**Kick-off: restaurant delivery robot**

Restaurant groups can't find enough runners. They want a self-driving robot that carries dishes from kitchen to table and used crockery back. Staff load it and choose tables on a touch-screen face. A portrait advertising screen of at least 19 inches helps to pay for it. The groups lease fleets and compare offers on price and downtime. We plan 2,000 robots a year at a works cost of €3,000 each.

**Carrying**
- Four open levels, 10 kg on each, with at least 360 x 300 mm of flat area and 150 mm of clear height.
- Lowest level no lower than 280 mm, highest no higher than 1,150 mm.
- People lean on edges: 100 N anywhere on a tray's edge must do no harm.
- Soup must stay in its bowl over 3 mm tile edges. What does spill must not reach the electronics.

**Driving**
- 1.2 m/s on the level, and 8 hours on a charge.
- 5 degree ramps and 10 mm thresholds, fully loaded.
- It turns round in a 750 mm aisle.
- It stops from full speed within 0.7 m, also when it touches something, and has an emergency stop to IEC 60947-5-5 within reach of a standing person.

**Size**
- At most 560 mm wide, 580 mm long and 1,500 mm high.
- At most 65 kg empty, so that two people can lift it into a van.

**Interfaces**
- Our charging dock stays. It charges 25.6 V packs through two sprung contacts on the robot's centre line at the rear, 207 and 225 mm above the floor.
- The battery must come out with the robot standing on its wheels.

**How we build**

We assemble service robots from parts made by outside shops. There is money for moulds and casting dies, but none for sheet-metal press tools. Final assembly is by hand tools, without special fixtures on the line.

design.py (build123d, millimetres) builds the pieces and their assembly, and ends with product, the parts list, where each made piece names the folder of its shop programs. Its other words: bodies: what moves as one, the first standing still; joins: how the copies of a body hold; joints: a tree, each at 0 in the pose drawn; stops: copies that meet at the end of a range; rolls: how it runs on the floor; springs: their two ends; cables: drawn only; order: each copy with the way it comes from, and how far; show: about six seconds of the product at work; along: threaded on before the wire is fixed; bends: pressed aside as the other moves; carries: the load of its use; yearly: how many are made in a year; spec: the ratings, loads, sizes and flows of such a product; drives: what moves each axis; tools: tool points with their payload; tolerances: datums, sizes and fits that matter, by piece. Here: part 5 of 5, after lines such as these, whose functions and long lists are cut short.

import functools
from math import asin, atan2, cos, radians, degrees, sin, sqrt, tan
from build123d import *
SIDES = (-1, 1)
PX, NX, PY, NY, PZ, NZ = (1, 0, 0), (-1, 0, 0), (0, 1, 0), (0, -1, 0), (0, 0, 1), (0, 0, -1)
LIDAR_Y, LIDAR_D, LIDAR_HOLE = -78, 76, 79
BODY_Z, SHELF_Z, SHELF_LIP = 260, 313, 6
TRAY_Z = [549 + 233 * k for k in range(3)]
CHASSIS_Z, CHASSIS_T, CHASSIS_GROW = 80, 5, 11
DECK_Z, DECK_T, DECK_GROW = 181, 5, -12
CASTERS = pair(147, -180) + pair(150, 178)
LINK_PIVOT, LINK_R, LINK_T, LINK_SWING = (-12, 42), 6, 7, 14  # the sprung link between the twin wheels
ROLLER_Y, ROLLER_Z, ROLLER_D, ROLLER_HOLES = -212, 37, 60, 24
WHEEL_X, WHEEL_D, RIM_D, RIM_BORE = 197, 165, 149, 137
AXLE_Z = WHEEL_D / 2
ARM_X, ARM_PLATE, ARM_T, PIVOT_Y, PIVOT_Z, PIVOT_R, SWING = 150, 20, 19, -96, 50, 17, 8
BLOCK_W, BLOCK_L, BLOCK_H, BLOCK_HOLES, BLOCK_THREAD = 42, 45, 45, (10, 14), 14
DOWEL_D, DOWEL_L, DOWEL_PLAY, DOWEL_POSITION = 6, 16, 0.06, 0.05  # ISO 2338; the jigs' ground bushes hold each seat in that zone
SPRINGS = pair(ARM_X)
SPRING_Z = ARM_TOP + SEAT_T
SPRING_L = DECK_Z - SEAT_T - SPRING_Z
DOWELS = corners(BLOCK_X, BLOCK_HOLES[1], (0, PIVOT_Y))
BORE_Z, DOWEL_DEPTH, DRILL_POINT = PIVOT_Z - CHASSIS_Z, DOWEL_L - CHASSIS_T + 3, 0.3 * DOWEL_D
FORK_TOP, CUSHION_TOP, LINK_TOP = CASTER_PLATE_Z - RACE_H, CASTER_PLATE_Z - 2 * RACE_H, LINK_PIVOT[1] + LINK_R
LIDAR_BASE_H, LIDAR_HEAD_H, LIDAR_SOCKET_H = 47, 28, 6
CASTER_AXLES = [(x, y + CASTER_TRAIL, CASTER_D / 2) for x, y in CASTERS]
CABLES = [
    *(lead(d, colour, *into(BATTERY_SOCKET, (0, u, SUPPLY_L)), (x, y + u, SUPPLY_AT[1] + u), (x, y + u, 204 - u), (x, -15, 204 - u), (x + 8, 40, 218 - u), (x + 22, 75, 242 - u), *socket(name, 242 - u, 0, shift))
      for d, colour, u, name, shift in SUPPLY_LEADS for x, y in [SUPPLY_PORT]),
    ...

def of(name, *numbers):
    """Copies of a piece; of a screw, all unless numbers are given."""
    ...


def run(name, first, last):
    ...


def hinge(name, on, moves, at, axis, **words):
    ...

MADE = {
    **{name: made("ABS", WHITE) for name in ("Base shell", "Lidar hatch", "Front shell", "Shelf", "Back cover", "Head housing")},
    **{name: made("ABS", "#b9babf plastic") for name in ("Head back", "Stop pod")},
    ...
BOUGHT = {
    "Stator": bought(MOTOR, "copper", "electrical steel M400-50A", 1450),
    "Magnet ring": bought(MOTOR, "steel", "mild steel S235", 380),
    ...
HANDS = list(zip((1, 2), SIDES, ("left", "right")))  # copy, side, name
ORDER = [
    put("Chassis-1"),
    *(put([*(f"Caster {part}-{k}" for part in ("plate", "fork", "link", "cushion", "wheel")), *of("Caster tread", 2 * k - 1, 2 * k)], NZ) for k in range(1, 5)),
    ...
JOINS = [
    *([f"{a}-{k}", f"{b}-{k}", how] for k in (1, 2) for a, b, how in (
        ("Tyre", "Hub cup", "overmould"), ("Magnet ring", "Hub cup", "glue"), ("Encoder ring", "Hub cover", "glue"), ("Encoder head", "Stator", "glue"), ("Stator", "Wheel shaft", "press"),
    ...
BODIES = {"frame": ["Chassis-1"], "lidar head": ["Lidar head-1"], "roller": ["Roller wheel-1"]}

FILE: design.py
JOINTS = [hinge("lidar", "frame", "lidar head", (0, LIDAR_Y, DECK_Z + LIDAR_BASE_H), PZ), hinge("roller", "frame", "roller", (0, ROLLER_Y, ROLLER_Z), PX)]
for k, s, side in HANDS:
    BODIES[f"{side} arm"] = [f"{name}-{k}" for name in ("Swing arm", "Axle cap", "Spring seat", "Lower seat screw", "Wheel shaft", "Key", "Lead grommet", "Stator", "Encoder head",
                                                        "Cover bearing inner", "Cup bearing inner", "Wave washer")]
    BODIES[f"{side} arm"] += [copy for name in ("Bush", "Cap screw", "Lead sleeve") for copy in of(name, 2 * k - 1, 2 * k)]
    BODIES[f"{side} wheel"] = [f"{name}-{k}" for name in ("Hub cup", "Hub cover", "Tyre", "Magnet ring", "Encoder ring", "Cover bearing outer", "Cup bearing outer")] + run("Hub screw", 6 * k - 5, 6 * k)
    JOINTS += [hinge(f"{side} suspension", "frame", f"{side} arm", (s * ARM_X, PIVOT_Y, PIVOT_Z), PX, range=[-SWING, SWING]),
               hinge(f"{side} drive", f"{side} arm", f"{side} wheel", (s * WHEEL_X, 0, AXLE_Z), PX)]

for k, ((x, y), axle) in enumerate(zip(CASTERS, CASTER_AXLES), 1):
    BODIES.update({f"caster fork {k}": [f"Caster fork-{k}", f"Caster cushion-{k}"], f"caster link {k}": [f"Caster link-{k}"], f"caster wheel {k}": [f"Caster wheel-{k}", *of("Caster tread", 2 * k - 1, 2 * k)]})
    JOINTS += [hinge(f"swivel {k}", "frame", f"caster fork {k}", (x, y, FORK_TOP), PZ),
               hinge(f"cushion {k}", f"caster fork {k}", f"caster link {k}", (x, y + LINK_PIVOT[0], LINK_PIVOT[1]), PX, range=[0, LINK_SWING]),
               hinge(f"caster {k}", f"caster link {k}", f"caster wheel {k}", axle, PX)]

product = {
    "name": "Restaurant delivery robot",
    "yearly": 2000,
    "pieces": {**{name: {"folder": name.lower().replace(" ", "_"), **words} for name, words in MADE.items()}, **BOUGHT},
    "bodies": BODIES,
    "joins": JOINS,
    "joints": JOINTS,
    "stops": [*({"joint": f"{side} suspension", "at": at, "between": [f"Swing arm-{k}", f"{name}-{k}"]} for k, _, side in HANDS for at, name in ((SWING, "Bump buffer"), (-SWING, "Buffer"))),
              *({"joint": f"cushion {k}", "at": at, "between": [f"Caster link-{k}", f"Caster fork-{k}"]} for k in range(1, 5) for at in (0, LINK_SWING))],
    "bends": [[f"Caster cushion-{k}", f"Caster link-{k}"] for k in range(1, 5)],
    "springs": [{"copy": f"Spring-{k}", "from": ["left arm" if x < 0 else "right arm", [x, y, SPRING_Z]], "to": ["frame", [x, y, SPRING_Z + SPRING_L]]} for k, (x, y) in enumerate(SPRINGS, 1)],
    # The hub motors' speed is their rating; the controller holds the robot to 1.2 m/s (0.5 down ramps), 0.5 m/s2 in service and 1.3 m/s2 in an emergency stop (0.4 for both down ramps)
    "drives": [*({"joint": f"{side} drive", "by": [f"Stator-{k}", f"Magnet ring-{k}"], "rated": 8, "peak": 15, "speed": 1200, "brake": False} for k, _, side in HANDS),
               {"joint": "lidar", "by": ["Lidar base-1", "Lidar head-1"], "rated": 0.02, "peak": 0.04, "speed": 3600, "brake": False}],
    "rolls": {"along": list(NY), "wheels": [*([f"{side} drive", f"Tyre-{k}"] for k, _, side in HANDS), *([f"caster {k}", *of("Caster tread", 2 * k - 1, 2 * k)] for k in range(1, 5))]},
    "tools": [{"on": on, "at": [0, 30, z], "payload_kg": 10} for on, z in (("Shelf-1", SHELF_Z), *zip(run("Tray", 1, 3), TRAY_Z))],
    "carries": [{"on": [on], "newtons": 100} for on in ("Shelf-1", *run("Tray", 1, 3))],
    # Supply rails
    #   Battery 25.6 V, 40 A: two 4 mm2 cores from the blind-mate socket in its bay to the power board's XT60 and its 40 A fuse; drawing the pack out isolates it.
    #     Dock contacts (6 A, by a lug that a nut and a wave washer clamp to each bar) and charging socket (4 A) feed it through diodes and a 10 A fuse.
    #   Drive rail 25.6 V, 2 x 18 A peak: behind a relay and four transistors in series; 2.5 mm2 cores and an XT30 to each driver board.
    #     It is precharged through two resistors and a resettable fuse, behind a fifth transistor that opens with the other four.
    #     The stop button's contacts open the relay and the transistors, one each. Each bumper opens all five transistors by an input of its own, and the controller bridges only the touched one to drive away.
    #     Above 30.4 V a chopper loads the rail with the brake resistor (9 A), so that the drivers brake under control with the battery cut off.
    #   Logic rail 25.6 V, 3 A: behind a 5 A fuse and the main switch; to the navigation computer (15 W), and up the trunk to the host board (45 W with all that it feeds).
    #   12 V, 1.5 A and 5 V, 1 A: step-down converters on the power board; glow strip and relay on 12 V, sonars and controller on 5 V.
    # Loads and inputs
    #   Each hub motor: its driver board, by three 1.5 mm2 phase cores through the shaft; its encoder: the same board, by the fourth lead. The drivers brake electrically; nothing holds the wheels once the main switch is off.
    #   Driver boards: CAN and 12 V from the power board, by the bus leads, so that they still brake when the relay is open; a diode keeps it off the drive rail.
    #     With the rail on, each makes its own 12 V by a step-down converter.
    #   Sonars, both bumpers, stop button, main switch, brake resistor and glow strip: the power board, each by its own lead. Its plated hole ties the ground to the deck.
    #   The pack's gauge gives charge, current and temperature on CAN; the power board senses the dock, the charging cord and a welded relay.
    #   Lidar and base camera: USB of the navigation computer, which takes CAN with its supply lead, and Ethernet to the host board.
    #   Both displays, speakers, fan, antennas, chin camera, face camera, microphone, ear lights and touch controller: the host board, each by its own lead; the touch glass: its controller, by its tail.
    #   All leads of the head pass the neck's plug and socket.
    "cables": CABLES,
    "tolerances": {"Chassis": {"features": [{"at": [x, y, CHASSIS_T / 2], "size": "H7", "position": DOWEL_POSITION} for x, y in DOWELS]},
                   "Pivot block": {"features": [{"at": [0, s * BLOCK_HOLES[1], -DOWEL_DEPTH / 2], "position": DOWEL_POSITION} for s in SIDES]}},
    "order": ORDER,
    "show": [
        {"light": True, "move": {"lidar": 360}, "seconds": 0.6, "steady": True},
        {"move": {"roll": 700, "lidar": 1800}, "seconds": 2.4},
        {"move": {"lidar": 2520, **{f"swivel {k}": 180 for k in range(1, 5)}}, "seconds": 1.2},
        {"move": {"roll": 0, "lidar": 3960}, "seconds": 2.4},
    ],
    "spec": {"grams": 57000, "size": [510, 540, 1320], "volts": 25.6, "run_hours": 8},
}
